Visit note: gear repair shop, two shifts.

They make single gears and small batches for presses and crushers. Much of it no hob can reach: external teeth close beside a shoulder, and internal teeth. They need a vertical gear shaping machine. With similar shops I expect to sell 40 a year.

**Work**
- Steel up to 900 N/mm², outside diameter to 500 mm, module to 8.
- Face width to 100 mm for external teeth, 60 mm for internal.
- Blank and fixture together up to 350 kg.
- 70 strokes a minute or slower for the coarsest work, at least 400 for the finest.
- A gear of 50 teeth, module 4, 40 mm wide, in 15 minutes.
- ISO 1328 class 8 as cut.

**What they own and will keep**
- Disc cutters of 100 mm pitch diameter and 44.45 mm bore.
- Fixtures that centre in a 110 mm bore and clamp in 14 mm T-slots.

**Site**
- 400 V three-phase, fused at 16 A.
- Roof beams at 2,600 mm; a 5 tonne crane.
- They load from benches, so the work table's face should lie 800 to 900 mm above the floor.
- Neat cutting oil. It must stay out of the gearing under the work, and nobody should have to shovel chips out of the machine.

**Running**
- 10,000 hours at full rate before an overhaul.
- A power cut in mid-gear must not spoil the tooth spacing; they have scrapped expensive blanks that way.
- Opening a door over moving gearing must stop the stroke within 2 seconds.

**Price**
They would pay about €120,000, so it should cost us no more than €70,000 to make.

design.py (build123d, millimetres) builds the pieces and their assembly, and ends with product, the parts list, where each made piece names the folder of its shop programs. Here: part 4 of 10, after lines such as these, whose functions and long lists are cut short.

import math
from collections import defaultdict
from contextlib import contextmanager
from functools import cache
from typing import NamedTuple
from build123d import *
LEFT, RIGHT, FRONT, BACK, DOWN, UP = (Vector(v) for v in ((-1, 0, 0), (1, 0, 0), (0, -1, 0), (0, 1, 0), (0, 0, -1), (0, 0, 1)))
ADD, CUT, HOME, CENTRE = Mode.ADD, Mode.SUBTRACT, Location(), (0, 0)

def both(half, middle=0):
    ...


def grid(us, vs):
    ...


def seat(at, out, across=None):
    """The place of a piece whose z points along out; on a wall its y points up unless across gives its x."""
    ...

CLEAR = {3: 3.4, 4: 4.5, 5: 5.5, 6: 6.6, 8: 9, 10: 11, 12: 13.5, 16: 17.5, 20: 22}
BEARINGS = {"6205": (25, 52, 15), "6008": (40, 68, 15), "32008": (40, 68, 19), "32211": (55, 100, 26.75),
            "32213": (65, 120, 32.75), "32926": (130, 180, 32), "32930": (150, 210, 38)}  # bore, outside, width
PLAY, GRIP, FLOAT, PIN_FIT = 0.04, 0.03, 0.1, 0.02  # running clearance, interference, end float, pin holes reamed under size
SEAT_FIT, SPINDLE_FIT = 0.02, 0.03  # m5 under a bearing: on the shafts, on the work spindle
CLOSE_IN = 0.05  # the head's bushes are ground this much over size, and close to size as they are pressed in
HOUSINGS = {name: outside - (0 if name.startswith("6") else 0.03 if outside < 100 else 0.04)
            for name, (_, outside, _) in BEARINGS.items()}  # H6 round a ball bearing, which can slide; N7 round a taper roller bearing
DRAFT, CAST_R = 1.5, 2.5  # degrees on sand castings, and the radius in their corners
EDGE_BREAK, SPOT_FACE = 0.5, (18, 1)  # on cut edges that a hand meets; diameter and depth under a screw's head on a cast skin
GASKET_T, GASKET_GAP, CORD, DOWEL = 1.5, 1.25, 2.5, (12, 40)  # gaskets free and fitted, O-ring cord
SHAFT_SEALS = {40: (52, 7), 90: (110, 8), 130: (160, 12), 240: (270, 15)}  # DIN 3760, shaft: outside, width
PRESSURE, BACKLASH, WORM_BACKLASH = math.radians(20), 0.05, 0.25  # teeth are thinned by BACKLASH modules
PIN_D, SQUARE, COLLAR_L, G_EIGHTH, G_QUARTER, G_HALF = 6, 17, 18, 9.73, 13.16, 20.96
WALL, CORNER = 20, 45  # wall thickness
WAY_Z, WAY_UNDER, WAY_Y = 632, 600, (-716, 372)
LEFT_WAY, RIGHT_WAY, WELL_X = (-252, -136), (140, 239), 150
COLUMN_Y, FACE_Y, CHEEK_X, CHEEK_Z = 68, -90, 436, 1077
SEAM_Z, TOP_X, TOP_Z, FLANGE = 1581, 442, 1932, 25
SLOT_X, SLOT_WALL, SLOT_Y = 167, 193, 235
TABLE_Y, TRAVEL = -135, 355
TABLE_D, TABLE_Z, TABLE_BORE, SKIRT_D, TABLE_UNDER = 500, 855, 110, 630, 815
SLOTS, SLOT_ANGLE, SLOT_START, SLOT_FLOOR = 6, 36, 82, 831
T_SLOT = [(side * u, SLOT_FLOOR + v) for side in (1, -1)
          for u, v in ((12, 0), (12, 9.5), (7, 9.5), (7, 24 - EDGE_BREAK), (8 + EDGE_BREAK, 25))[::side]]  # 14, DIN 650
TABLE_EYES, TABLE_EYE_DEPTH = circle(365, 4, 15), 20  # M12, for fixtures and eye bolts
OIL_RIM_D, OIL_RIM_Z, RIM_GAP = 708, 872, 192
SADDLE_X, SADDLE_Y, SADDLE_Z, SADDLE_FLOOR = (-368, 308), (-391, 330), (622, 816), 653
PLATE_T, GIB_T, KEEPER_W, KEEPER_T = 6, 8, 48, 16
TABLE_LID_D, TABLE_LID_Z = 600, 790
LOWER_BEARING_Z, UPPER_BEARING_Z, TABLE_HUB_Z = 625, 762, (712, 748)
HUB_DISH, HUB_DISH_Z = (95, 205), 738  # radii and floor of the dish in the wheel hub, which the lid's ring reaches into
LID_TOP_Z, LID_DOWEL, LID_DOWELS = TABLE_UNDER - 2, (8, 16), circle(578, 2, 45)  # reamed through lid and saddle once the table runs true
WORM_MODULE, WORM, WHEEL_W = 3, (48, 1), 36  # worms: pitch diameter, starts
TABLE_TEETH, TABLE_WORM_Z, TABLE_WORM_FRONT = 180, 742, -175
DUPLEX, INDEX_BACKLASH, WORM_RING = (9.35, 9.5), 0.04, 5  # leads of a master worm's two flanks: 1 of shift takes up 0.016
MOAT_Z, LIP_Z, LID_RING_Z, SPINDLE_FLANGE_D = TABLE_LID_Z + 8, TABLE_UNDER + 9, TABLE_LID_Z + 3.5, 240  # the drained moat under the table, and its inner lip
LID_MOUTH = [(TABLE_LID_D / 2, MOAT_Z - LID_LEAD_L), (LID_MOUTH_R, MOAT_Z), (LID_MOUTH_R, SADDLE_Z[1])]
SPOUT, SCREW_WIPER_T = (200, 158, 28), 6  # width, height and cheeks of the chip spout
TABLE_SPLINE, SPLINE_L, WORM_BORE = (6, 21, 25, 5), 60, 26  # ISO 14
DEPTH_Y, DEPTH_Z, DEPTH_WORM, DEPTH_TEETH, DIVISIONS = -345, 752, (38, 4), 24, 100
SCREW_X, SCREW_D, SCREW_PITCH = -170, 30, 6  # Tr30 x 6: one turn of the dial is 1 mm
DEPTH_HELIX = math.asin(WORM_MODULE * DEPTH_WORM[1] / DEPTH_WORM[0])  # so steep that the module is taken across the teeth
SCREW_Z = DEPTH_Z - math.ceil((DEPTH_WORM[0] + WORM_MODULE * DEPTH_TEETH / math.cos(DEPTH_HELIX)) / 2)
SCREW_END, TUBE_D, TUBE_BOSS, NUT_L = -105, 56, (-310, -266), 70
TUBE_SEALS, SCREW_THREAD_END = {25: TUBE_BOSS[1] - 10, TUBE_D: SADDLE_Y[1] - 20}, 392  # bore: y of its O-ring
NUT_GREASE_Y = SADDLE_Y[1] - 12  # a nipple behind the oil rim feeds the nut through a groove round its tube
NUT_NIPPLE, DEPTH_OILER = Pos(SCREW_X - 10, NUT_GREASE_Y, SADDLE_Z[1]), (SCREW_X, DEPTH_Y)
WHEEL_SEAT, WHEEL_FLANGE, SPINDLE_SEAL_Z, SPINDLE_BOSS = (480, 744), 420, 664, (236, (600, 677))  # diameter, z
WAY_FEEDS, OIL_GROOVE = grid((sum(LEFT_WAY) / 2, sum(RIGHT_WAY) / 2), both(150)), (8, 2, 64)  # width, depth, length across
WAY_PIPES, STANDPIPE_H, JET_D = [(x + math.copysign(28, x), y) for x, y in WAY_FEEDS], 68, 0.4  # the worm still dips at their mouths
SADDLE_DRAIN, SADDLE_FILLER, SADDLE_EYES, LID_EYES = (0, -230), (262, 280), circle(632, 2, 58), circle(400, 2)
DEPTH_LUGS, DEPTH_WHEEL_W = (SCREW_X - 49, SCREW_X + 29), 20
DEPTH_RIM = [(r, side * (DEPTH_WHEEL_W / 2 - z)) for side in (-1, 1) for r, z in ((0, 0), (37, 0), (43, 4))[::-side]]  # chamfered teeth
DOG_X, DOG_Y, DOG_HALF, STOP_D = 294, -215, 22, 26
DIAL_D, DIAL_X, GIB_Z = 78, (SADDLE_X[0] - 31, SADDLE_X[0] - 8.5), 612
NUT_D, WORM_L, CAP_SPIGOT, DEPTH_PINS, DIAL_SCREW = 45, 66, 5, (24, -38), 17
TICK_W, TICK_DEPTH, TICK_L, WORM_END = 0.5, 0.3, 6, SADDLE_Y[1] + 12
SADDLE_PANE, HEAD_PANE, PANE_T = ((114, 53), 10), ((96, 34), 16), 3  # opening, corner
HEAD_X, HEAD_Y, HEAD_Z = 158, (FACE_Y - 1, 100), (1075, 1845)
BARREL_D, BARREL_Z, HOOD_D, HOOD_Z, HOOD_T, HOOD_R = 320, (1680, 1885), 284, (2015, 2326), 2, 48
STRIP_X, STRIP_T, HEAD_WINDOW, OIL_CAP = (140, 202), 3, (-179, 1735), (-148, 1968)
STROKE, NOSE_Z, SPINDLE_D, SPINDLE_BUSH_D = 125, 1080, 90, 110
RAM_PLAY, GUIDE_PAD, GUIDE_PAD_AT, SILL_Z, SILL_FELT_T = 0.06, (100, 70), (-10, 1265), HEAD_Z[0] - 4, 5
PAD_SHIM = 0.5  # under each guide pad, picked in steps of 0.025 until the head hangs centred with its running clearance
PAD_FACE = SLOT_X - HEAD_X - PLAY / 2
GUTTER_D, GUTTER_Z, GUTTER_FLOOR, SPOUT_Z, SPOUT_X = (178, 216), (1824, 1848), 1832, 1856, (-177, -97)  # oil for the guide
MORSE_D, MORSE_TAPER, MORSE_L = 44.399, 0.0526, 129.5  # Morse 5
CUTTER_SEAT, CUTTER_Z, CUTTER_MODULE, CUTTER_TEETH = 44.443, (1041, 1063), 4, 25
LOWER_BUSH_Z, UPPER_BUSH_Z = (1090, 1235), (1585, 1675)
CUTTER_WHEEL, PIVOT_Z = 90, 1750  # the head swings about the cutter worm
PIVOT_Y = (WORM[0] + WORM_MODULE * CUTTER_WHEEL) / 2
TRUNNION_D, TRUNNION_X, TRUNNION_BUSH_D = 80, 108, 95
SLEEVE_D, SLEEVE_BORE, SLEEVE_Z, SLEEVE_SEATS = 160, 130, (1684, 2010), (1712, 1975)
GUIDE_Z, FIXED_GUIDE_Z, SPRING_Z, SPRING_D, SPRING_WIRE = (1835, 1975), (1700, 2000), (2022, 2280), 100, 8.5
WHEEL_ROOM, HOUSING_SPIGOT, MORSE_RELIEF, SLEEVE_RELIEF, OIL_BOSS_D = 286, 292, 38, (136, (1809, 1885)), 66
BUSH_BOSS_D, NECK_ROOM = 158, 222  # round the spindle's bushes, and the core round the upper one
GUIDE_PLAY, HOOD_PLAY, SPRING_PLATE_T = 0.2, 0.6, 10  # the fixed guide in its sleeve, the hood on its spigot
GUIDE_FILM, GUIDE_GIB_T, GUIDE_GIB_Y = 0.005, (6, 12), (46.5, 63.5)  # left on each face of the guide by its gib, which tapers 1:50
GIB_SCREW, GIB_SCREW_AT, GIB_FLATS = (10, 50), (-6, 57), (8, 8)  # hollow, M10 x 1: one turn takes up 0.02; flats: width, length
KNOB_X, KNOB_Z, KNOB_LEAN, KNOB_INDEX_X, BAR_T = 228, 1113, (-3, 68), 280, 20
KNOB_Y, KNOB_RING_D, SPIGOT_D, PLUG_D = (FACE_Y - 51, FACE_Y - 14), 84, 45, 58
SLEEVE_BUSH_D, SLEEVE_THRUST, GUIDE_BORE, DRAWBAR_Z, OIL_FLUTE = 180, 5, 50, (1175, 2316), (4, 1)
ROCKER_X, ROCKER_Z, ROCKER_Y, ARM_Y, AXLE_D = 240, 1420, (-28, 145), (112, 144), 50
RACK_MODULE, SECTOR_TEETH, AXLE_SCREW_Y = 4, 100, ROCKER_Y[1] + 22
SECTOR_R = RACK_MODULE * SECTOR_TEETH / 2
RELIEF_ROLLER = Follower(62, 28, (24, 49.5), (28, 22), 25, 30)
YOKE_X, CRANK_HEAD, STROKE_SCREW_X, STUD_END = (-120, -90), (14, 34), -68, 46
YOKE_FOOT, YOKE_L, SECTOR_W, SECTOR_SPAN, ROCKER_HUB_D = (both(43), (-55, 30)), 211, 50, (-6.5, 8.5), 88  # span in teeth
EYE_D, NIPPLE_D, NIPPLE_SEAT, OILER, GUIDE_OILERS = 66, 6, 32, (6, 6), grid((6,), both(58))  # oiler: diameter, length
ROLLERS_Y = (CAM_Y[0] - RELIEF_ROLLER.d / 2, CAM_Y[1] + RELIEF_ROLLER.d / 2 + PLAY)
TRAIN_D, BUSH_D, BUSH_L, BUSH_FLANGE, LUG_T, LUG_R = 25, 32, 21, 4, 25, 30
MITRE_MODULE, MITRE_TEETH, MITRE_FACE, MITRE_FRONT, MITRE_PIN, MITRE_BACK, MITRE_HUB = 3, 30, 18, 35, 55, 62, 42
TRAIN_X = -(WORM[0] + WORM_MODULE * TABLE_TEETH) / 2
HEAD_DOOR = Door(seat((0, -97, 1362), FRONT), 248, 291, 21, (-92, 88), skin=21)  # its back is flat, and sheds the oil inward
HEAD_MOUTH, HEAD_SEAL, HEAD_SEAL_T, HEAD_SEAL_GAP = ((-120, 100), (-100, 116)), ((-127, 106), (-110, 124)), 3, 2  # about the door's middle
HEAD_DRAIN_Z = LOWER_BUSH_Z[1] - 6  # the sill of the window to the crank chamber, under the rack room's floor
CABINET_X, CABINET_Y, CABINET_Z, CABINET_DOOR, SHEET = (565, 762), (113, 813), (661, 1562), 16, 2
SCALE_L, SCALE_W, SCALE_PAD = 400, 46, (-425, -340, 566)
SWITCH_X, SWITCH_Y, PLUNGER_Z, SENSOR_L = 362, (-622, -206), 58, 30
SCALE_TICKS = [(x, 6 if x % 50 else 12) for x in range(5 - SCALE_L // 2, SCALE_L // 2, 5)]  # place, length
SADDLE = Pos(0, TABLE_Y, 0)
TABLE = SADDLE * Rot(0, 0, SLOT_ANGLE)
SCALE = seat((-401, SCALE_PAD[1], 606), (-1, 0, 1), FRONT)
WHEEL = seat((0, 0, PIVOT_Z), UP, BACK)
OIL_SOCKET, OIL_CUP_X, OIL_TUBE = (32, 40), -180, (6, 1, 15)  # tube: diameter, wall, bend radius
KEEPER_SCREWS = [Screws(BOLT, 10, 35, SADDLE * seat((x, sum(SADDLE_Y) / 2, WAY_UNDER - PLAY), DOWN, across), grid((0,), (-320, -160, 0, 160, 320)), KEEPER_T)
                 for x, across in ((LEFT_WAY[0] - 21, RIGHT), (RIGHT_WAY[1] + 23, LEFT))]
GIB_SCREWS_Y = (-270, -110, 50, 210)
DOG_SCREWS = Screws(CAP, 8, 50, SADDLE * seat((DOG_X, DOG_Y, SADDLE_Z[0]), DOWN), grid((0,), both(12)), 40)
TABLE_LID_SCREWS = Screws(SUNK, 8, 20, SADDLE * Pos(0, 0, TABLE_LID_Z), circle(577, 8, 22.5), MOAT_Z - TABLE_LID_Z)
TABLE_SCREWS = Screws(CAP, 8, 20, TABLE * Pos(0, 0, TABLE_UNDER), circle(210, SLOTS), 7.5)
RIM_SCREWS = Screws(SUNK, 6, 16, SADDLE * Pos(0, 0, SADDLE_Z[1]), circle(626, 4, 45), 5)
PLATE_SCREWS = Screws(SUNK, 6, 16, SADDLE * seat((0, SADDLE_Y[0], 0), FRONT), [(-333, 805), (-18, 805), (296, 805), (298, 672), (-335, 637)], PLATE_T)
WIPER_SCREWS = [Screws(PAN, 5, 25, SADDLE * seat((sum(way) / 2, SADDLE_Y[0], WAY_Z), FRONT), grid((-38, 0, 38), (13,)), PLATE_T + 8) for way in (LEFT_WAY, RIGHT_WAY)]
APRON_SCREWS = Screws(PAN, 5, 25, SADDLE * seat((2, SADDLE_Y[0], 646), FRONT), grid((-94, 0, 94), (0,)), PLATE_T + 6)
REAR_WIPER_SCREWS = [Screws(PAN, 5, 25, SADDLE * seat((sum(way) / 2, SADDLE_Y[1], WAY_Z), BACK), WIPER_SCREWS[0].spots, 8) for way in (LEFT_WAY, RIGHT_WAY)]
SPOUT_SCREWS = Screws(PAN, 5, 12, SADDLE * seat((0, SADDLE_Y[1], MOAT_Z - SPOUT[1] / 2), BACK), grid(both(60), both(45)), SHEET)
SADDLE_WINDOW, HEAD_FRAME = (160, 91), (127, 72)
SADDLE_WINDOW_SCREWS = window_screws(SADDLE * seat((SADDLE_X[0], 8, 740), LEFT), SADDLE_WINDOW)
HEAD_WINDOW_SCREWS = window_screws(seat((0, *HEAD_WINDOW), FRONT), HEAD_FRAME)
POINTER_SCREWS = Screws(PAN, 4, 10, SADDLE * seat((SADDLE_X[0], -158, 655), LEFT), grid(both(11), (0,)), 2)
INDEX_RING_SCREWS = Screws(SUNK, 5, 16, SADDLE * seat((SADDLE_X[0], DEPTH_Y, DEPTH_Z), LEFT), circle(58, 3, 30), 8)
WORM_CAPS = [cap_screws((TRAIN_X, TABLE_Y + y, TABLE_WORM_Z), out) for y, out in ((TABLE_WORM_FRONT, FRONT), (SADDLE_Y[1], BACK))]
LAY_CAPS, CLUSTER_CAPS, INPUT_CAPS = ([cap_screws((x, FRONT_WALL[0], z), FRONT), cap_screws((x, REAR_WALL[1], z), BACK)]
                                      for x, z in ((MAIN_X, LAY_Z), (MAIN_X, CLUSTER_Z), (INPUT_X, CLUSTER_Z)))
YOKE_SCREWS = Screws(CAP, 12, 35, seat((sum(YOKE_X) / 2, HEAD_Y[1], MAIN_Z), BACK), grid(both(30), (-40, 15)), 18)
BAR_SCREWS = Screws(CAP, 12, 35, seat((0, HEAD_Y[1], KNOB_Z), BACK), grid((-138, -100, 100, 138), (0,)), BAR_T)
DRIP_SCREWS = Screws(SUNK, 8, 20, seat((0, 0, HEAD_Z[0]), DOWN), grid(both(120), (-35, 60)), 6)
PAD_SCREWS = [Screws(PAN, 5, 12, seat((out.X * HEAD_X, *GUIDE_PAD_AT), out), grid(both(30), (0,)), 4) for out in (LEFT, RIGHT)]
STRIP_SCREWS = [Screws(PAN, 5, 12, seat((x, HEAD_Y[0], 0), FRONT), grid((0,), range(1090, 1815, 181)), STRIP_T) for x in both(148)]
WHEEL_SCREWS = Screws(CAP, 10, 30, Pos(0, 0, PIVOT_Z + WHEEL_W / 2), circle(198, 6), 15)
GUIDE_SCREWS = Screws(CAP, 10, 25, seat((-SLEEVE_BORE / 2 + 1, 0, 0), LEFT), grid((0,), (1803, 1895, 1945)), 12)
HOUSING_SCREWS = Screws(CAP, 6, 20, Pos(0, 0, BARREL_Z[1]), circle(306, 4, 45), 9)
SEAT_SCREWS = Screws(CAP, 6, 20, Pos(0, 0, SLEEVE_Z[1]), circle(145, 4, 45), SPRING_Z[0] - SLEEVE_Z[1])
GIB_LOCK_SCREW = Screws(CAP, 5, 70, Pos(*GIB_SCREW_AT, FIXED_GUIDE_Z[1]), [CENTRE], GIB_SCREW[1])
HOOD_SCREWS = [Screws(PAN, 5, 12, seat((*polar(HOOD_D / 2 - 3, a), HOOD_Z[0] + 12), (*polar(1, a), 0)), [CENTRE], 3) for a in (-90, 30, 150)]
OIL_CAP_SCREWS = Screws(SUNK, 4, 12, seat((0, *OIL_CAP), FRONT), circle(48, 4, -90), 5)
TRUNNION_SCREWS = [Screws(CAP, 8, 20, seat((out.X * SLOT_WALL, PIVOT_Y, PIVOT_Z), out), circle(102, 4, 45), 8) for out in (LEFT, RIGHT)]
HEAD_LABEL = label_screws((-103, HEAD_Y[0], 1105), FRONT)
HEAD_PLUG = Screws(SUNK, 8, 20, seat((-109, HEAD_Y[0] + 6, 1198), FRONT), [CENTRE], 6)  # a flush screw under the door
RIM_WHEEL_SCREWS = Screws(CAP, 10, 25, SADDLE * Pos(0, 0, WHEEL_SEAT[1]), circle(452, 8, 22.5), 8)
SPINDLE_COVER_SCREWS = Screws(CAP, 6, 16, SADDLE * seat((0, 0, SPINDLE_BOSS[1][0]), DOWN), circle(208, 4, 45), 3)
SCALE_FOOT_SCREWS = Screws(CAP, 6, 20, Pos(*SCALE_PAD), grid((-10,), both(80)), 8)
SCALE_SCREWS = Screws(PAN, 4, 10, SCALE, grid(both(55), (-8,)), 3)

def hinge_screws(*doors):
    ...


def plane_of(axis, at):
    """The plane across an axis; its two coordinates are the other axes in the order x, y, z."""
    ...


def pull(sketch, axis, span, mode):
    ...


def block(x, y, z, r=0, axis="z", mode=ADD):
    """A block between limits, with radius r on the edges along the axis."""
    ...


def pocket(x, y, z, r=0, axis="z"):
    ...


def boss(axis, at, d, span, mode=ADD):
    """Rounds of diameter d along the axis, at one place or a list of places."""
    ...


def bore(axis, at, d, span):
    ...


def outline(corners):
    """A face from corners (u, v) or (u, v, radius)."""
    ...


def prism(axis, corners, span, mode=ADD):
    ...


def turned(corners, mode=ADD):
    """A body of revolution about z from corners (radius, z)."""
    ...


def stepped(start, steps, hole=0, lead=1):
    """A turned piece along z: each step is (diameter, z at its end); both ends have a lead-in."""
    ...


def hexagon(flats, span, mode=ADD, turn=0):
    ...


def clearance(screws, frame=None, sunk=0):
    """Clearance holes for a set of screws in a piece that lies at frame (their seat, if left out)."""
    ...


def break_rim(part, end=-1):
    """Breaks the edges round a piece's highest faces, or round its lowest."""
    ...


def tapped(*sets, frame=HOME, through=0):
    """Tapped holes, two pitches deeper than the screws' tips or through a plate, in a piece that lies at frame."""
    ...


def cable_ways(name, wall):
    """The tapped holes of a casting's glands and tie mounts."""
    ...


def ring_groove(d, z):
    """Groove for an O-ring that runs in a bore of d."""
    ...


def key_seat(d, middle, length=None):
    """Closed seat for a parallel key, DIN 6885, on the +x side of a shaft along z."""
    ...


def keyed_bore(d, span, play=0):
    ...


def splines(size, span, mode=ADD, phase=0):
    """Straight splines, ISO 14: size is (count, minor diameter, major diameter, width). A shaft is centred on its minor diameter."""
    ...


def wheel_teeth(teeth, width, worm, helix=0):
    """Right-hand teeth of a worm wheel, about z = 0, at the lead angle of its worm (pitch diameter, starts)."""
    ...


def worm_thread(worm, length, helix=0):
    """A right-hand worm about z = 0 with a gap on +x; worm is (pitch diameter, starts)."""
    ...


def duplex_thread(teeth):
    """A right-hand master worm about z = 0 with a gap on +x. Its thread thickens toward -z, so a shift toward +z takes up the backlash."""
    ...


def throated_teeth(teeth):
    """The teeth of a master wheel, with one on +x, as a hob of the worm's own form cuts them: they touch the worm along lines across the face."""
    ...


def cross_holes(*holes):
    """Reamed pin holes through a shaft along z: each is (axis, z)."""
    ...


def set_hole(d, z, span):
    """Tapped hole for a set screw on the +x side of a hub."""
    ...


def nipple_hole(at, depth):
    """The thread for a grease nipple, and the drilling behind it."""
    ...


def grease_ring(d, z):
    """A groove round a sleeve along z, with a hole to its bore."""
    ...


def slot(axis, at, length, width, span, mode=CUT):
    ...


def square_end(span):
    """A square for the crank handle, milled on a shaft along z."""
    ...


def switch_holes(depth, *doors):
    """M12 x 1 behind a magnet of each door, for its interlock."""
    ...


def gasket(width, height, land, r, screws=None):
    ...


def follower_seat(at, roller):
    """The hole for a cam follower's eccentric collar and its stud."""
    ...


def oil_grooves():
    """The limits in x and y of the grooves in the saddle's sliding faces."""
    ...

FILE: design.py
@cache
def make_saddle():
    (left, right), (front, rear), (low, top) = SADDLE_X, SADDLE_Y, SADDLE_Z
    inside, deck, worm, depth = (left + WALL, right - WALL), TABLE_LID_Z - 18, (TRAIN_X, TABLE_WORM_Z), (DEPTH_Y, DEPTH_Z)
    with BuildPart() as p:
        block(SADDLE_X, SADDLE_Y, SADDLE_Z, 4, "y")
        block((right - 10, right + 20), (front, 285), (top - 17, top), 3)
        # guides
        for x in ((LEFT_WAY[0] - 36, LEFT_WAY[1] + 26), (RIGHT_WAY[1] + 2, RIGHT_WAY[1] + 38)):
            block(x, SADDLE_Y, (WAY_UNDER - PLAY, low))
        # wheel room and front room
        prism("z", [(inside[0], TABLE_WORM_FRONT + LUG_T), (-238, TABLE_WORM_FRONT + LUG_T), (-218, -190), (-218, TUBE_BOSS[0] + WALL),
                    (inside[1], TUBE_BOSS[0] + WALL, 20), (inside[1], rear - LUG_T, 20), (inside[0], rear - LUG_T)], (SADDLE_FLOOR, deck + 8), CUT)
        prism("z", [(inside[0], front), (inside[0], TABLE_WORM_FRONT), (-240, TABLE_WORM_FRONT), (-240, TUBE_BOSS[0]), (inside[1], TUBE_BOSS[0]),
                    (inside[1], front)], (SADDLE_FLOOR, top - WALL), CUT)
        boss("z", CENTRE, *SPINDLE_BOSS)
        boss("z", CENTRE, TABLE_LID_D + 14, (deck + 10, top))  # keeps the lid's seat whole over the front room
        pocket((LEFT_WAY[0] - GIB_T, LEFT_WAY[1] + PLAY), SADDLE_Y, (WAY_UNDER - 1, WAY_Z))
        pocket((RIGHT_WAY[0] - 2, RIGHT_WAY[1] + 2), SADDLE_Y, (WAY_UNDER - 1, WAY_Z))
        bore("z", CENTRE, HOUSINGS["32926"], (LOWER_BEARING_Z - 30, LOWER_BEARING_Z + BEARINGS["32926"][2]))
        bore("z", CENTRE, SHAFT_SEALS[130][0], (LOWER_BEARING_Z, TABLE_HUB_Z[0]))
        bore("z", CENTRE, TABLE_LID_D - 40, (deck, top))
        turned([(0, TABLE_LID_Z), (TABLE_LID_D / 2, TABLE_LID_Z), *LID_MOUTH, (0, top)], CUT)
        pocket(both(RIM_GAP / 2), (0, rear), (MOAT_Z, top))  # drains the moat to the chip well
        bore("y", worm, HOUSINGS["32008"], (TABLE_WORM_FRONT, rear))
        # depth setting
        block(both(32, SCREW_X), TUBE_BOSS, (SADDLE_FLOOR, SCREW_Z + 27))
        bore("y", (SCREW_X, SCREW_Z), BUSH_D, TUBE_BOSS)
        bore("y", (SCREW_X, SCREW_Z), TUBE_D, (rear - LUG_T, rear))
        for x in ((DEPTH_LUGS[0] - BUSH_L, DEPTH_LUGS[0]), (DEPTH_LUGS[1], DEPTH_LUGS[1] + BUSH_L)):
            block(x, (DEPTH_Y - LUG_R, TUBE_BOSS[0]), (DEPTH_Z - 26, top - WALL))
        bore("x", depth, BUSH_D, (left, DEPTH_LUGS[1] + BUSH_L))
        pocket((left, inside[0]), both(55, SADDLE_WINDOW_SCREWS.seat.position.Y - TABLE_Y), both(25, SADDLE_WINDOW_SCREWS.seat.position.Z), 10, "x")
        bore("x", grid(GIB_SCREWS_Y, (GIB_Z,)), 10, (LEFT_WAY[0] - 36, LEFT_WAY[0] - GIB_T))
        for y in GIB_SCREWS_Y:  # room for a spanner
            pocket((left + 8, LEFT_WAY[0] - 36), both(45, y), (low, WAY_Z + 4), 6)
        # oil bath, its feeds to the ways, and holes for eye bolts
        bore("z", SADDLE_DRAIN, 20, (low, SADDLE_FLOOR))
        bore("z", SADDLE_FILLER, G_HALF, (deck, top))
        bore("z", WAY_PIPES, 6, (WAY_Z, SADDLE_FLOOR))
        for x, y in oil_grooves():
            pocket(x, y, (WAY_Z, WAY_Z + OIL_GROOVE[1]), 3)
        bore("z", SADDLE_EYES, 12, (top - 22, top))
        nipple_hole(NUT_NIPPLE, top - SCREW_Z)
        bore("z", DEPTH_OILER, OILER[0] - PIN_FIT, (top - WALL, top))
        bore("z", LID_DOWELS, LID_DOWEL[0] - PIN_FIT, (deck, TABLE_LID_Z))
        tapped(*KEEPER_SCREWS, DOG_SCREWS, TABLE_LID_SCREWS, RIM_SCREWS, PLATE_SCREWS, *WIPER_SCREWS, APRON_SCREWS, SADDLE_WINDOW_SCREWS,
               POINTER_SCREWS, INDEX_RING_SCREWS, SPINDLE_COVER_SCREWS, *WORM_CAPS, *REAR_WIPER_SCREWS, SPOUT_SCREWS, frame=SADDLE)
    return p.part


@cache
def make_saddle_plate():
    with BuildPart() as p:
        block(SADDLE_X, SADDLE_Z, (0, PLATE_T), 4)
        pocket((LEFT_WAY[0] - 2, RIGHT_WAY[1] + 2), (WAY_UNDER, WAY_Z + 1), (0, PLATE_T))
        break_rim(p)
        bore("z", [(105, 754), (233, 754), (191, 696)], 12, (0, PLATE_T))
        for screws in (PLATE_SCREWS, *WIPER_SCREWS, APRON_SCREWS):
            clearance(screws, PLATE_SCREWS.seat)
    return p.part


@cache
def make_gib():
    with BuildPart() as p:
        block((-GIB_T, 0), SADDLE_Y, (WAY_UNDER - GIB_Z, WAY_Z - GIB_Z - FLOAT))
        bore("x", grid(GIB_SCREWS_Y, (0,)), 10.5, (-GIB_T, 2 - GIB_T))
    return p.part


@cache
def make_keeper():
    with BuildPart() as p:
        block((-14, KEEPER_W - 14), both((SADDLE_Y[1] - SADDLE_Y[0]) / 2 - 15), (0, KEEPER_T))
        clearance(KEEPER_SCREWS[0])
    return p.part


@cache
def make_trip_dog():
    front, rear = DOG_Y - TRAVEL - SWITCH_Y[0], DOG_Y - SWITCH_Y[1]
    with BuildPart() as p:
        prism("z", [(-12, -DOG_HALF), (10, -DOG_HALF, 6), (10, rear - 24), (14, rear - 24), (20, rear - 8), (20, front + 8), (14, front + 24),
                    (10, front + 24), (10, DOG_HALF, 6), (-12, DOG_HALF)], (0, DOG_SCREWS.grip))
        clearance(DOG_SCREWS)
    return p.part


@cache
def make_wiper_felt():
    with BuildPart() as p:
        block(both(56), (0, 24), (PLATE_T, PLATE_T + 6))
        clearance(WIPER_SCREWS[0])
    return p.part


@cache
def make_wiper_plate():
    with BuildPart() as p:
        block(both(56), (1, 26), (PLATE_T + 6, WIPER_SCREWS[0].grip), 2)
        clearance(WIPER_SCREWS[0])
    return p.part


@cache
def make_apron():
    with BuildPart() as p:
        block(both(128), (-92, 9), (PLATE_T, PLATE_T + 3), 3)
        clearance(APRON_SCREWS)
    return p.part


@cache
def make_apron_strip():
    with BuildPart() as p:
        block(both(128), (-8, 11), (PLATE_T + 3, APRON_SCREWS.grip), 2)
        clearance(APRON_SCREWS)
    return p.part


@cache
def make_chip_spout():
    half, cheek, t = SPOUT[0] / 2, SPOUT[2], SHEET
    with BuildPart() as p:  # keeps the rim's outfall between the ways
        prism("y", [(-half, cheek), (-half, 0, 2 * t), (half, 0, 2 * t), (half, cheek), (half - t, cheek), (half - t, t, t), (t - half, t, t),
                    (t - half, cheek)], both(SPOUT[1] / 2))
        clearance(SPOUT_SCREWS)
    return p.part


@cache
def make_oil_rim():
    r, foot = OIL_RIM_D / 2, SADDLE_Z[1]
    with BuildPart() as p:
        turned([(302, foot), (332, foot), (r, foot + 12, 4), (r, OIL_RIM_Z, 3), (r - 10, OIL_RIM_Z, 3), (r - 10, foot + 18), (326, foot + 5), (302, foot + 5)])
        pocket(both(RIM_GAP / 2), (0, r + 1), (foot + RIM_SCREWS.grip, OIL_RIM_Z + 1))
        clearance(RIM_SCREWS, SADDLE)
    return p.part


@cache
def make_table():
    r, skirt, low, hole = TABLE_D / 2, SKIRT_D / 2, TABLE_UNDER, TABLE_BORE / 2
    with BuildPart() as p:
        turned([(TABLE_BORE / 2, low + 11), (70, low + 11), (70, low), (268, low), (268, LIP_Z + 2), (280, LIP_Z + 2), (280, low), (296, low), (296, low + 9),
                (skirt - EDGE_BREAK, low + 9), (skirt, low + 9 + EDGE_BREAK), (skirt, TABLE_Z - 12 - EDGE_BREAK), (skirt - EDGE_BREAK, TABLE_Z - 12),
                (r, TABLE_Z - 4), (r, TABLE_Z - EDGE_BREAK), (r - EDGE_BREAK, TABLE_Z), (72 + EDGE_BREAK, TABLE_Z), (72, TABLE_Z - EDGE_BREAK), (72, TABLE_Z - 1),
                (70, TABLE_Z - 1), (70, TABLE_Z - EDGE_BREAK), (70 - EDGE_BREAK, TABLE_Z), (hole + EDGE_BREAK, TABLE_Z), (hole, TABLE_Z - EDGE_BREAK)])
        for k in range(SLOTS):
            turn = Rot(0, 0, 360 * k / SLOTS)
            extrude(turn * (Plane.YZ.offset(SLOT_START) * outline(T_SLOT)), amount=skirt, mode=CUT)
        bore("z", TABLE_EYES, 12, (TABLE_Z - TABLE_EYE_DEPTH, TABLE_Z))
        clearance(TABLE_SCREWS, TABLE, sunk=10)
    return p.part


@cache
def make_work_spindle():
    top = UPPER_BEARING_Z + BEARINGS["32930"][2]
    with BuildPart() as p:
        stepped(LOWER_BEARING_Z - 23, [(130, LOWER_BEARING_Z + 3), (130 + SPINDLE_FIT, TABLE_HUB_Z[0] - 24), (140, TABLE_HUB_Z[0] + 3),
                                       (140 + 2 * GRIP, TABLE_HUB_Z[1]), (150 + SPINDLE_FIT, top), (SPINDLE_FLANGE_D, TABLE_UNDER), (140 - PLAY, TABLE_UNDER + 10)], 100)
        key_seat(140, sum(TABLE_HUB_Z) / 2)
        tapped(TABLE_SCREWS, frame=SADDLE)
    return p.part


@cache
def make_table_lid():
    cup, seal, r, low = HOUSINGS["32930"] / 2, SHAFT_SEALS[SPINDLE_FLANGE_D][0] / 2, (TABLE_LID_D - PLAY) / 2, UPPER_BEARING_Z
    over_hub, over_wheel, well = HUB_DISH_Z + 3, TABLE_WORM_Z + WHEEL_W / 2 + 5, HUB_DISH[1]
    with BuildPart() as p:  # its deep ring sags 0.015 at 12 kN; the lip is a labyrinth in the table's groove
        turned([(98, over_hub), (well - 8, over_hub), (well, over_wheel), (262, over_wheel), (278, low + 10), (278, TABLE_LID_Z), (r, TABLE_LID_Z), (r, MOAT_Z),
                (278, MOAT_Z), (278, LIP_Z), (270, LIP_Z), (270, LID_TOP_Z), (seal, LID_TOP_Z), (seal, MOAT_Z), (cup, MOAT_Z), (cup, low), (98, low)])
        ring_groove(TABLE_LID_D, LID_RING_Z)
        bore("z", LID_EYES, 12, (LID_TOP_Z - 22, LID_TOP_Z))
        bore("z", LID_DOWELS, LID_DOWEL[0], (TABLE_LID_Z, MOAT_Z))
        clearance(TABLE_LID_SCREWS, SADDLE)
    return p.part


@cache
def make_table_wheel():
    d, z = WHEEL_SEAT
    with BuildPart() as p:  # a bronze rim on an iron hub
        throated_teeth(TABLE_TEETH)
        turned([(0, -WHEEL_W), (d / 2, -WHEEL_W), (d / 2, z - TABLE_WORM_Z), (WHEEL_FLANGE / 2, z - TABLE_WORM_Z), (WHEEL_FLANGE / 2, WHEEL_W), (0, WHEEL_W)], CUT)
        clearance(RIM_WHEEL_SCREWS, SADDLE * Pos(0, 0, TABLE_WORM_Z), sunk=8)
    return p.part


@cache
def make_wheel_hub():
    (d, z), (low, high), (inner, outer), under = WHEEL_SEAT, TABLE_HUB_Z, HUB_DISH, TABLE_WORM_Z - WHEEL_W / 2 + 2
    with BuildPart() as p:
        stepped(low, [(2 * inner, under), (d + 2 * GRIP, z), (2 * inner, high)])
        turned([(inner, high), (inner, HUB_DISH_Z, 3), (outer, HUB_DISH_Z, 3), (outer, high)], CUT)
        keyed_bore(140, TABLE_HUB_Z)
        tapped(RIM_WHEEL_SCREWS, frame=SADDLE, through=z - under)
    return p.part


@cache
def make_spindle_cover():
    with BuildPart() as p:  # keeps the grease in the lower bearing
        stepped(0, [(SPINDLE_BOSS[0] - 6, SPINDLE_COVER_SCREWS.grip)], 104, lead=0)
        clearance(SPINDLE_COVER_SCREWS)
    return p.part


@cache
def make_table_worm():
    front, rear = TABLE_WORM_FRONT + CAP_SPIGOT, SADDLE_Y[1] - CAP_SPIGOT
    journal, _, width = BEARINGS["32008"]
    with BuildPart() as p:
        duplex_thread(TABLE_TEETH)
        stepped(front, [(journal + SEAT_FIT, front + WORM_RING + width), (48, -70), (38, 70), (48, rear - WORM_RING - width), (journal + SEAT_FIT, WORM_END)])
        turned([(0, front), (WORM_BORE / 2, front), (WORM_BORE / 2, WORM_END - SPLINE_L), (0, WORM_END - SPLINE_L + 0.3 * WORM_BORE)], CUT)
        splines(TABLE_SPLINE, (WORM_END - SPLINE_L, WORM_END), mode=CUT)
    return p.part


@cache
def make_table_worm_ring():
    """Ground to fit in pairs: their sum sets the bearings, their difference the backlash."""
    outside = BEARINGS["32008"][1]
    with BuildPart() as p:
        stepped(0, [(outside - 2 * FLOAT, WORM_RING)], outside - 9, lead=0)
    return p.part


def bearing_cap(hole):
    outside = BEARINGS["6008"][1]
    with BuildPart() as p:
        stepped(-CAP_SPIGOT, [(outside - FLOAT, 0), (100, LAY_CAPS[0].grip)], hole)
        bore("z", CENTRE, outside - 9, (-CAP_SPIGOT, 0))
        if hole:
            bore("z", CENTRE, SHAFT_SEALS[40][0], (LAY_CAPS[0].grip - SHAFT_SEALS[40][1], LAY_CAPS[0].grip))
        clearance(LAY_CAPS[0])
    return p.part


@cache
def make_blind_cap():
    return bearing_cap(0)


@cache
def make_open_cap():
    return bearing_cap(41)


@cache
def make_nut_tube():
    with BuildPart() as p:
        stepped(DEPTH_Y - 10, [(TRAIN_D - PLAY, TUBE_BOSS[1] + BUSH_FLANGE), (TUBE_D - PLAY, SADDLE_Y[1])])
        bore("z", CENTRE, SCREW_D + 2, (SCREW_END, SADDLE_Y[1]))
        bore("z", CENTRE, NUT_D, (SADDLE_Y[1] - SCREW_WIPER_T - NUT_L, SADDLE_Y[1]))
        for d, y in TUBE_SEALS.items():
            ring_groove(d, y)
        grease_ring(TUBE_D, NUT_GREASE_Y)
        cross_holes(("x", DEPTH_Y + DEPTH_PINS[0]))
    return p.part


@cache
def make_saddle_nut():
    with BuildPart() as p:
        stepped(-NUT_L, [(NUT_D + 2 * GRIP, 0)], SCREW_D)
        grease_ring(NUT_D, NUT_GREASE_Y - SADDLE_Y[1] + SCREW_WIPER_T)
    return p.part


@cache
def make_depth_wheel():
    with BuildPart() as p:
        wheel_teeth(DEPTH_TEETH, DEPTH_WHEEL_W, DEPTH_WORM, DEPTH_HELIX)
        turned(DEPTH_RIM, Mode.INTERSECT)
        boss("z", CENTRE, MITRE_HUB, (0, TUBE_BOSS[0] - BUSH_FLANGE - DEPTH_Y))
        bore("z", CENTRE, TRAIN_D, both(40))
        cross_holes(("x", DEPTH_PINS[0]))
    return p.part


@cache
def make_depth_worm():
    with BuildPart() as p:
        worm_thread(DEPTH_WORM, 2 * (DEPTH_LUGS[1] - BUSH_FLANGE - SCREW_X), DEPTH_HELIX)
        stepped(DEPTH_LUGS[0] + BUSH_FLANGE - SCREW_X, [(MITRE_HUB, -32), (30, 0)])
        bore("z", CENTRE, TRAIN_D, both(50))
        cross_holes(("y", DEPTH_PINS[1]))
    return p.part


@cache
def make_depth_shaft():
    with BuildPart() as p:
        stepped(DIAL_X[0] - 2, [(TRAIN_D - PLAY, DEPTH_LUGS[1] + BUSH_L)])
        square_end((DIAL_X[0] - 32, DIAL_X[0]))
        cross_holes(("y", SCREW_X + DEPTH_PINS[1]))
    return p.part


@cache
def make_index_ring():
    with BuildPart() as p:
        stepped(-WALL, [(BUSH_D - PLAY, 0), (DIAL_D, INDEX_RING_SCREWS.grip)], TRAIN_D)
        pocket(both(TICK_W / 2), (DIAL_D / 2 - TICK_DEPTH, DIAL_D), (0, INDEX_RING_SCREWS.grip))
        clearance(INDEX_RING_SCREWS)
    return p.part


@cache
def make_depth_dial():
    length = DIAL_X[1] - DIAL_X[0]
    with BuildPart() as p:  # 0.01 mm a division
        stepped(0, [(DIAL_D, 9), (DIAL_D - 10, 12), (48, length)], TRAIN_D)
        with BuildSketch() as ticks:
            with PolarLocations(DIAL_D / 2, DIVISIONS):
                Rectangle(2 * TICK_DEPTH, TICK_W)
        pull(ticks.sketch, "z", (0, TICK_L), CUT)
        set_hole(6, DIAL_SCREW, (0, 30))
    return p.part


def window_frame(size, opening, r, screws):
    with BuildPart() as p:
        block(both(size[0] / 2), both(size[1] / 2), (0, screws.grip), r)
        pocket(both(opening[0] / 2), both(opening[1] / 2), (0, screws.grip), r)
        pocket(both(opening[0] / 2 + 4), both(opening[1] / 2 + 4), (0, GASKET_GAP + PANE_T), r + 4)
        clearance(screws)
    return p.part


def pane(opening, r):
    with BuildPart() as p:
        block(both(opening[0] / 2 + 3.8), both(opening[1] / 2 + 3.8), (GASKET_GAP, GASKET_GAP + PANE_T), r + 4)
    return p.part


@cache
def make_saddle_window():
    return window_frame(SADDLE_WINDOW, *SADDLE_PANE, SADDLE_WINDOW_SCREWS)


@cache
def make_saddle_pane():
    return pane(*SADDLE_PANE)


def pane_gasket(opening, r):
    return gasket(opening[0] + 7.6, opening[1] + 7.6, 5, r + 4)

@cache
def make_saddle_gasket():
    return pane_gasket(*SADDLE_PANE)


@cache
def make_pointer():
    t, low, tip = POINTER_SCREWS.grip, -29.5, 21
    with BuildPart() as p:
        prism("x", [(10, 0), (low, 0, 2 * t), (low, tip), (low + t, tip), (low + t, t, t), (10, t)], both(19))
        prism("y", [(-19, -1), (19, -1), (19, 11), (0.5, tip), (-0.5, tip), (-19, 11)], (low, 10), Mode.INTERSECT)
        clearance(POINTER_SCREWS)
    return p.part


@cache
def make_scale_foot():
    x, z = SCALE.position.X - SCALE_PAD[0], SCALE.position.Z - SCALE_PAD[2]
    with BuildPart() as p:
        prism("y", [(-18, 0), (x + 4, 0), (x + 4, z + 2), (x + 2, z + 2), (x - 16, z - 16), (x - 16, 8), (-18, 8)], both(95))
        clearance(SCALE_FOOT_SCREWS)
        tapped(SCALE_SCREWS, frame=SCALE_FOOT_SCREWS.seat)
    return p.part


@cache
def make_saddle_scale():
    t = SCALE_SCREWS.grip
    with BuildPart() as p:
        block(both(SCALE_L / 2), both(SCALE_W / 2), (0, t), 2)
        with BuildSketch() as ticks:
            for x, length in SCALE_TICKS:
                with Locations((x, SCALE_W / 2)):
                    Rectangle(TICK_W, 2 * length)
        pull(ticks.sketch, "z", (t - TICK_DEPTH, t), CUT)
        clearance(SCALE_SCREWS)
    return p.part


# ---------------------------------------------------------------- head

@cache
def make_head():
    (front, back), (low, top), pivot = HEAD_Y, HEAD_Z, (PIVOT_Y, PIVOT_Z)
    r, door, pad = BARREL_D / 2, HEAD_DOOR.seat.position.Z, HEAD_DOOR.seat.position.Y
    with BuildPart() as p:
        block(both(HEAD_X), HEAD_Y, HEAD_Z)
        turned([(0, SEAM_Z + 2), (131, SEAM_Z + 2, 12), (131, BARREL_Z[0], 8), (r, BARREL_Z[0], 14), (r, 1815, 10), (r + 3, 1828, 10),
                (r + 3, BARREL_Z[1], 2), (0, BARREL_Z[1])])
        face = p.faces().filter_by(Plane.XZ).sort_by(Axis.Y)[0]
        fillet([edge for edge in face.edges() if abs(edge.center().X) < HEAD_X - 1 and SEAM_Z < edge.center().Z < top - 0.1], 6)
        prism("x", [(back - 10, PIVOT_Z - 75), (PIVOT_Y + 62, PIVOT_Z - 62, 55), (PIVOT_Y + 62, PIVOT_Z + 62, 55), (back - 10, PIVOT_Z + 75)], both(HEAD_X))
        block((-131, 138), (pad, front), both(152, door), 12, "y")
        block(both(68), (HEAD_WINDOW[0], -120), both(40, HEAD_WINDOW[1]), 18, "y")
        loft([plane_of("y", y) * outline([(-x, low - 20), (x, low - 20), (x, low + 40 + x, 8), (-x, low + 40 + x, 8)])
              for x, y in ((70, front), (56, front + 14))], mode=CUT)
        # rooms
        pocket(both(HEAD_X - WALL), (front + 18, back - 18), (LOWER_BUSH_Z[1], UPPER_BUSH_Z[0]), 2)
        for (x, z), y in ((HEAD_MOUTH, front + WALL), (HEAD_SEAL, pad + HEAD_SEAL_GAP)):
            pocket(x, (pad, y), [door + v for v in z], 10, "y")
        pocket((-20, 115), (back - 22, back), (HEAD_DRAIN_Z, 1500), 20, "y")
        pocket((HEAD_X - WALL - 2, HEAD_X), both(34), (ROCKER_Z - 110, UPPER_BUSH_Z[0] - 3), 6, "x")
        hub, foot, neck = BUSH_BOSS_D / 2, (low + 22, LOWER_BUSH_Z[1] - WALL), (UPPER_BUSH_Z[0] + WALL, SLEEVE_SEATS[0] - 44)
        for side in (-1, 1):
            pocket((side * hub, side * HEAD_X), (front + 22, back - 28), neck, 20, "x")
            plan = ((HEAD_X, front + 22), (hub, front + 22), (52, front + 30, 6), (hub, -30), (hub, 30), (40, back - 28, 6), (HEAD_X, back - 28))
            prism("z", [(side * x, *rest) for x, *rest in plan], foot, CUT)
        turned([(hub + 1, neck[0] + 2), (NECK_ROOM / 2, neck[0] + 2), (NECK_ROOM / 2, neck[1] - 6), (hub + 1, neck[1] - 6)], CUT)
        bore("z", CENTRE, WHEEL_ROOM, (SLEEVE_SEATS[0], BARREL_Z[1]))
        bore("z", CENTRE, HOUSING_SPIGOT, (BARREL_Z[1] - 8, BARREL_Z[1]))
        bore("z", CENTRE, SLEEVE_BUSH_D, (SLEEVE_SEATS[0] - 30, SLEEVE_SEATS[0]))
        bore("z", CENTRE, SPINDLE_BUSH_D, (low, SLEEVE_SEATS[0]))
        bore("x", pivot, TRUNNION_D + 2, both(HEAD_X))  # a bar through here lifts the head
        for side in (-1, 1):
            bore("x", pivot, TRUNNION_BUSH_D, (side * (HEAD_X - 45), side * HEAD_X))
        slot("y", (0, HEAD_WINDOW[1]), *HEAD_PANE[0], (HEAD_WINDOW[0], -120))
        bore("x", (0, SPOUT_Z), OIL_TUBE[0] + 4, (-SLOT_X, 0))
        tapped(YOKE_SCREWS, BAR_SCREWS, DRIP_SCREWS, *PAD_SCREWS, *STRIP_SCREWS, HOUSING_SCREWS, HEAD_WINDOW_SCREWS, HEAD_LABEL, *hinge_screws(HEAD_DOOR))
        tapped(HEAD_PLUG)
        clearance(HEAD_PLUG, HOME)
        switch_holes(SENSOR_L, HEAD_DOOR)
        cable_ways("Head", 18)
    return p.part


@cache
def make_head_window():
    return window_frame(HEAD_FRAME, *HEAD_PANE, HEAD_WINDOW_SCREWS)


@cache
def make_head_pane():
    return pane(*HEAD_PANE)


@cache
def make_head_gasket():
    return pane_gasket(*HEAD_PANE)


@cache
def make_gap_strip():
    near, far = (x - STRIP_SCREWS[1].seat.position.X for x in STRIP_X)
    with BuildPart() as p:
        prism("z", [(near, CHEEK_Z), (far, CHEEK_Z), (far, HEAD_Z[1], 16), (near, HEAD_Z[1])], (0, STRIP_T))
        for end in (0, -1):
            break_rim(p, end)
        bore("z", (KNOB_X - STRIP_X[0] + near, KNOB_Z), KNOB_RING_D + 4, (0, STRIP_T))
        clearance(STRIP_SCREWS[1])
    return p.part


@cache
def make_drip_plate():
    t = DRIP_SCREWS.grip
    with BuildPart() as p:
        prism("x", [(-55, 0), (104, 0, 2 * t), (104, 26), (104 - t, 26), (104 - t, t, t), (-55, t)], both(205))
        bore("z", CENTRE, 124, (0, t))
        pocket(both(62), (-55, 0), (0, t))
        clearance(DRIP_SCREWS)
    return p.part


@cache
def make_guide_pad():
    with BuildPart() as p:  # shimmed to fit between head and cheek, it takes the sector's side thrust
        block(*(both(size / 2) for size in GUIDE_PAD), (PAD_SHIM, PAD_FACE), 5)
        clearance(PAD_SCREWS[0], sunk=6)
    return p.part


@cache
def make_pad_shim():
    with BuildPart() as p:
        block(*(both(size / 2) for size in GUIDE_PAD), (0, PAD_SHIM), 5)
        clearance(PAD_SCREWS[0])
    return p.part


def oil_flute(d):
    """Lets the oil run down through a bush."""
    pocket((0, d / 2 + OIL_FLUTE[1]), both(OIL_FLUTE[0] / 2), both(2 * d))


def spindle_bush(span):
    with BuildPart() as p:
        stepped(0, [(SPINDLE_BUSH_D + 2 * GRIP, span[1] - span[0])], SPINDLE_D + CLOSE_IN)
        oil_flute(SPINDLE_D)
    return p.part


@cache
def make_lower_spindle_bush():
    return spindle_bush(LOWER_BUSH_Z)


@cache
def make_upper_spindle_bush():
    return spindle_bush(UPPER_BUSH_Z)


@cache
def make_sleeve_bush():
    with BuildPart() as p:
        stepped(-28, [(SLEEVE_BUSH_D + 2 * GRIP, 0), (204, SLEEVE_THRUST - FLOAT)], SLEEVE_D + CLOSE_IN)
        oil_flute(SLEEVE_D)
    return p.part


@cache
def make_trunnion_bush():
    with BuildPart() as p:
        stepped(-44, [(TRUNNION_BUSH_D + 2 * GRIP, 0), (112, SLOT_X - HEAD_X - PLAY)], TRUNNION_D + CLOSE_IN)
    return p.part


@cache
def make_trunnion():
    end, (_, outside, width) = TRUNNION_X - SLOT_WALL, BEARINGS["6205"]
    with BuildPart() as p:
        stepped(end, [(TRUNNION_D - PLAY, 0), (122, 16)], outside - 8)
        bore("z", CENTRE, HOUSINGS["6205"], (end, end + width))
        bore("y", (0, -SLOT_WALL - OIL_CUP_X), 6, (0, TRUNNION_D / 2))
        clearance(TRUNNION_SCREWS[0], sunk=8)
    return p.part


@cache
def make_cutter_spindle():
    """From its nose upward. Ring-shaped rack teeth let it turn while the rocker strokes it."""
    m, pitch_r, rim = RACK_MODULE, ROCKER_X - SECTOR_R, SPINDLE_D / 2
    gaps = [ROCKER_Z + STROKE / 2 - NOSE_Z + k * math.pi * m for k in range(-7, 10)]
    root, tip = pitch_r - 1.25 * m, pitch_r + m
    low, high = (math.pi * m / 4 + m * BACKLASH / 2 + (r - pitch_r) * math.tan(PRESSURE) for r in (root, tip))
    shoulder, top = (z - NOSE_Z for z in GUIDE_Z)
    with BuildPart() as p:
        stepped(0, [(SPINDLE_D - RAM_PLAY, shoulder), (GUIDE_BORE - PLAY, top - 1)], 22)
        teeth = [corner for z in gaps for corner in ((tip, z - high), (root, z - low), (root, z + low), (tip, z + high))]
        turned([(rim, gaps[0] - high - 3), *teeth, (rim, gaps[-1] + high + 3)], CUT)
        turned([(0, 0), (MORSE_D / 2, 0), ((MORSE_D - MORSE_TAPER * (MORSE_L + 6)) / 2, MORSE_L + 6), (0, MORSE_L + 6)], CUT)  # Morse 5 socket
        bore("z", CENTRE, MORSE_RELIEF, (0, MORSE_L + 6))
        key_seat(GUIDE_BORE, (shoulder + top) / 2)
    return p.part


@cache
def make_cutter_adapter():
    low, high = (z - NOSE_Z for z in CUTTER_Z)
    with BuildPart() as p:  # Morse 5 shank
        turned([(0, low - 15), (14, low - 15), (15, low - 14), (15, low + 2), (CUTTER_SEAT / 2, low + 2), (CUTTER_SEAT / 2, high), (37, high), (37, -6.5),
                ((MORSE_D + 6.5 * MORSE_TAPER) / 2, -6.5), ((MORSE_D - MORSE_L * MORSE_TAPER) / 2, MORSE_L), (0, MORSE_L)])
        bore("z", CENTRE, 20, (MORSE_L - 42, MORSE_L))
    return p.part


@cache
def make_cutter_nut():
    with BuildPart() as p:
        stepped(0, [(64, 5)])
        hexagon(46, (5, 14))
        bore("z", CENTRE, 30, (0, 14))
    return p.part


@cache
def make_drawbar():
    with BuildPart() as p:
        stepped(0, [(20, DRAWBAR_Z[1] - DRAWBAR_Z[0])], lead=1.5)
    return p.part


@cache
def make_guide_sleeve():
    flange = WHEEL_SCREWS.seat.position.Z
    with BuildPart() as p:
        stepped(SLEEVE_Z[0], [(SLEEVE_D - PLAY, flange), (220, flange + WHEEL_SCREWS.grip), (GUTTER_D[0] + 2 * GRIP, GUTTER_FLOOR),
                              (176, SLEEVE_SEATS[1] - SLEEVE_THRUST), (SLEEVE_D - PLAY, SLEEVE_Z[1])], SLEEVE_BORE)
        bore("z", CENTRE, *SLEEVE_RELIEF)
        bore("y", (0, GUTTER_FLOOR + 4), 6, both(SLEEVE_D))  # from the gutter to the faces of the guide
        clearance(WHEEL_SCREWS, HOME)
        clearance(GUIDE_SCREWS, HOME, sunk=15)
        tapped(SEAT_SCREWS)
    return p.part


@cache
def make_oil_gutter():
    (hole, r), (low, top) = (d / 2 for d in GUTTER_D), GUTTER_Z
    with BuildPart() as p:  # turns with the sleeve under the spout
        turned([(hole, low), (r, low), (r, top), (r - 4, top), (r - 4, GUTTER_FLOOR), (hole, GUTTER_FLOOR)])
    return p.part


@cache
def make_guide_oil_spout():
    d, wall, _ = OIL_TUBE
    with BuildPart() as p:
        stepped(SPOUT_X[0], [(d, SPOUT_X[1])], d - 2 * wall, lead=0)
    return p.part


@cache
def make_cutter_wheel():
    with BuildPart() as p:
        throated_teeth(CUTTER_WHEEL)
        boss("z", CENTRE, 204, (SLEEVE_SEATS[0] + SLEEVE_THRUST - PIVOT_Z, 0))
        bore("z", CENTRE, SLEEVE_D, both(WHEEL_W))
        tapped(WHEEL_SCREWS, frame=WHEEL)
    return p.part


def gib_section():
    return [*((0, z) for z in FIXED_GUIDE_Z[::-1]), *((-t, z) for t, z in zip(GUIDE_GIB_T, FIXED_GUIDE_Z))]


@cache
def make_fixed_guide():
    """A half shell that slips into the sleeve and is drawn against its bore; one face then lies on the spindle's axis, and the other backs the gib."""
    with BuildPart() as p:  # a straight guide, for spur teeth
        stepped(FIXED_GUIDE_Z[0], [(SLEEVE_BORE - GUIDE_PLAY, FIXED_GUIDE_Z[1])], SPINDLE_D + 2)
        pocket((GUIDE_PLAY / 2, SLEEVE_D), both(SLEEVE_D), FIXED_GUIDE_Z)
        prism("y", [(x + GUIDE_PLAY / 2, z) for x, z in gib_section()], (0, SLEEVE_D), CUT)
        bore("x", [(0, z) for _, z in GUIDE_SCREWS.spots], GUIDE_SCREWS.d, (-SLEEVE_D, 0))
    return p.part


@cache
def make_guide_gib():
    with BuildPart() as p:  # driven down, it takes the lash out of both faces of the guide
        prism("y", gib_section(), GUIDE_GIB_Y)
        tapped(GIB_LOCK_SCREW)
    return p.part


@cache
def make_gib_screw():
    (d, length), (flats, high) = GIB_SCREW, GIB_FLATS
    with BuildPart() as p:  # sets the gib from under the hood; a screw through it locks both
        stepped(0, [(d, length)], CLEAR[GIB_LOCK_SCREW.d], lead=0.5)
        for side in (-1, 1):
            pocket((side * flats / 2, side * d), both(d), (length - high, length))
    return p.part


@cache
def make_sliding_guide():
    span = (0, GUIDE_Z[1] - GUIDE_Z[0])
    with BuildPart() as p:
        boss("z", CENTRE, SLEEVE_BORE - 1, span)
        pocket((-SLEEVE_D, GUIDE_FILM), both(SLEEVE_D), span)
        boss("z", CENTRE, SPINDLE_D, span)
        keyed_bore(GUIDE_BORE, span)
    return p.part


@cache
def make_guide_washer():
    with BuildPart() as p:
        stepped(0, [(70, 10)], 21)
    return p.part


@cache
def make_spring_seat():
    t = SEAT_SCREWS.grip
    with BuildPart() as p:
        stepped(0, [(SLEEVE_D - 2, t), (SPRING_D - 2 * SPRING_WIRE - 2, t + 10)], 40)
        bore("z", GUIDE_OILERS, OILER[0] - PIN_FIT, (0, t))  # over the faces of the guide
        bore("z", GIB_SCREW_AT, GIB_SCREW[0], (0, t))
        clearance(SEAT_SCREWS)
    return p.part


@cache
def make_spring_plate():
    with BuildPart() as p:
        stepped(-SPRING_PLATE_T, [(SPRING_D - 2 * SPRING_WIRE - 2, 0), (SPRING_D + 6, SPRING_PLATE_T)], 20.5)
    return p.part


@cache
def make_balance_spring():
    with BuildPart() as p:
        stepped(0, [(SPRING_D, SPRING_Z[1] - SPRING_Z[0])], SPRING_D - 2 * SPRING_WIRE, lead=0)
    return p.part


@cache
def make_guide_housing():
    r, low, deck, spigot = HOOD_D / 2, BARREL_Z[1], SLEEVE_SEATS[1], (HOOD_D - HOOD_PLAY) / 2 - HOOD_T
    pilot = HOUSING_SPIGOT / 2 - PLAY
    with BuildPart() as p:
        turned([(132, low - 6), (pilot, low - 6), (pilot, low), (161, low), (161, low + 15, 3), (r, low + 19, 3), (r, HOOD_Z[0] - 2),
                (r - 1, HOOD_Z[0]), (spigot, HOOD_Z[0]), (spigot, HOOD_Z[0] + 22), (spigot - 1, HOOD_Z[0] + 24), (130, HOOD_Z[0] + 24),
                (130, deck + 30, CAST_R), (SLEEVE_BUSH_D / 2, deck + 30), (SLEEVE_BUSH_D / 2, deck), (132, deck, 8)])
        boss("y", (0, OIL_CAP[1]), OIL_BOSS_D, (OIL_CAP[0], -134))
        bore("y", (0, OIL_CAP[1]), 25, (OIL_CAP[0], -120))
        clearance(HOUSING_SCREWS, HOME, sunk=12)
        tapped(OIL_CAP_SCREWS)
        for screws in HOOD_SCREWS:
            with Locations(screws.seat):
                Cylinder(screws.d / 2, 30, mode=CUT)
    return p.part


@cache
def make_oil_cap():
    with BuildPart() as p:
        turned([(0, 0), (30, 0), (30, 5, 1), (18, 5), (14, 12, 8), (0, 12)])
        clearance(OIL_CAP_SCREWS)
    return p.part


@cache
def make_hood():
    r, height, t = HOOD_D / 2, HOOD_Z[1] - HOOD_Z[0], HOOD_T
    with BuildPart() as p:
        turned([(r, 0), (r, height, HOOD_R), (0, height), (0, height - t), (r - t, height - t, HOOD_R - t), (r - t, 0)])
        for screws in HOOD_SCREWS:
            clearance(screws, Pos(0, 0, HOOD_Z[0]))
    return p.part


# ---------------------------------------------------------------- relief

@cache
def make_roller_yoke():
    half, (low, high) = (YOKE_X[1] - YOKE_X[0]) / 2, YOKE_FOOT[1]
    with BuildPart() as p:
        block(*YOKE_FOOT, (0, YOKE_SCREWS.grip))
        prism("x", [(low, 0), (high, 0), (high, YOKE_L, 15), (-high, YOKE_L, 15), (low, YOKE_SCREWS.grip)], both(half))
        for y in ROLLERS_Y:
            follower_seat(seat((-half, 0, y - HEAD_Y[1]), LEFT), RELIEF_ROLLER)
        clearance(YOKE_SCREWS)
    return p.part


@cache
def make_spring_bar():
    with BuildPart() as p:
        block(both(KNOB_X + 28), both(25), (0, BAR_T), 8)
        bore("z", grid(both(KNOB_X), (0,)), TRAIN_D + 2, (0, BAR_T))
        clearance(BAR_SCREWS)
    return p.part


@cache
def make_spring_nut():
    with BuildPart() as p:
        stepped(-44, [(SPIGOT_D + 2 * GRIP, 0), (KNOB_RING_D, 14)], 30, lead=2)
    return p.part
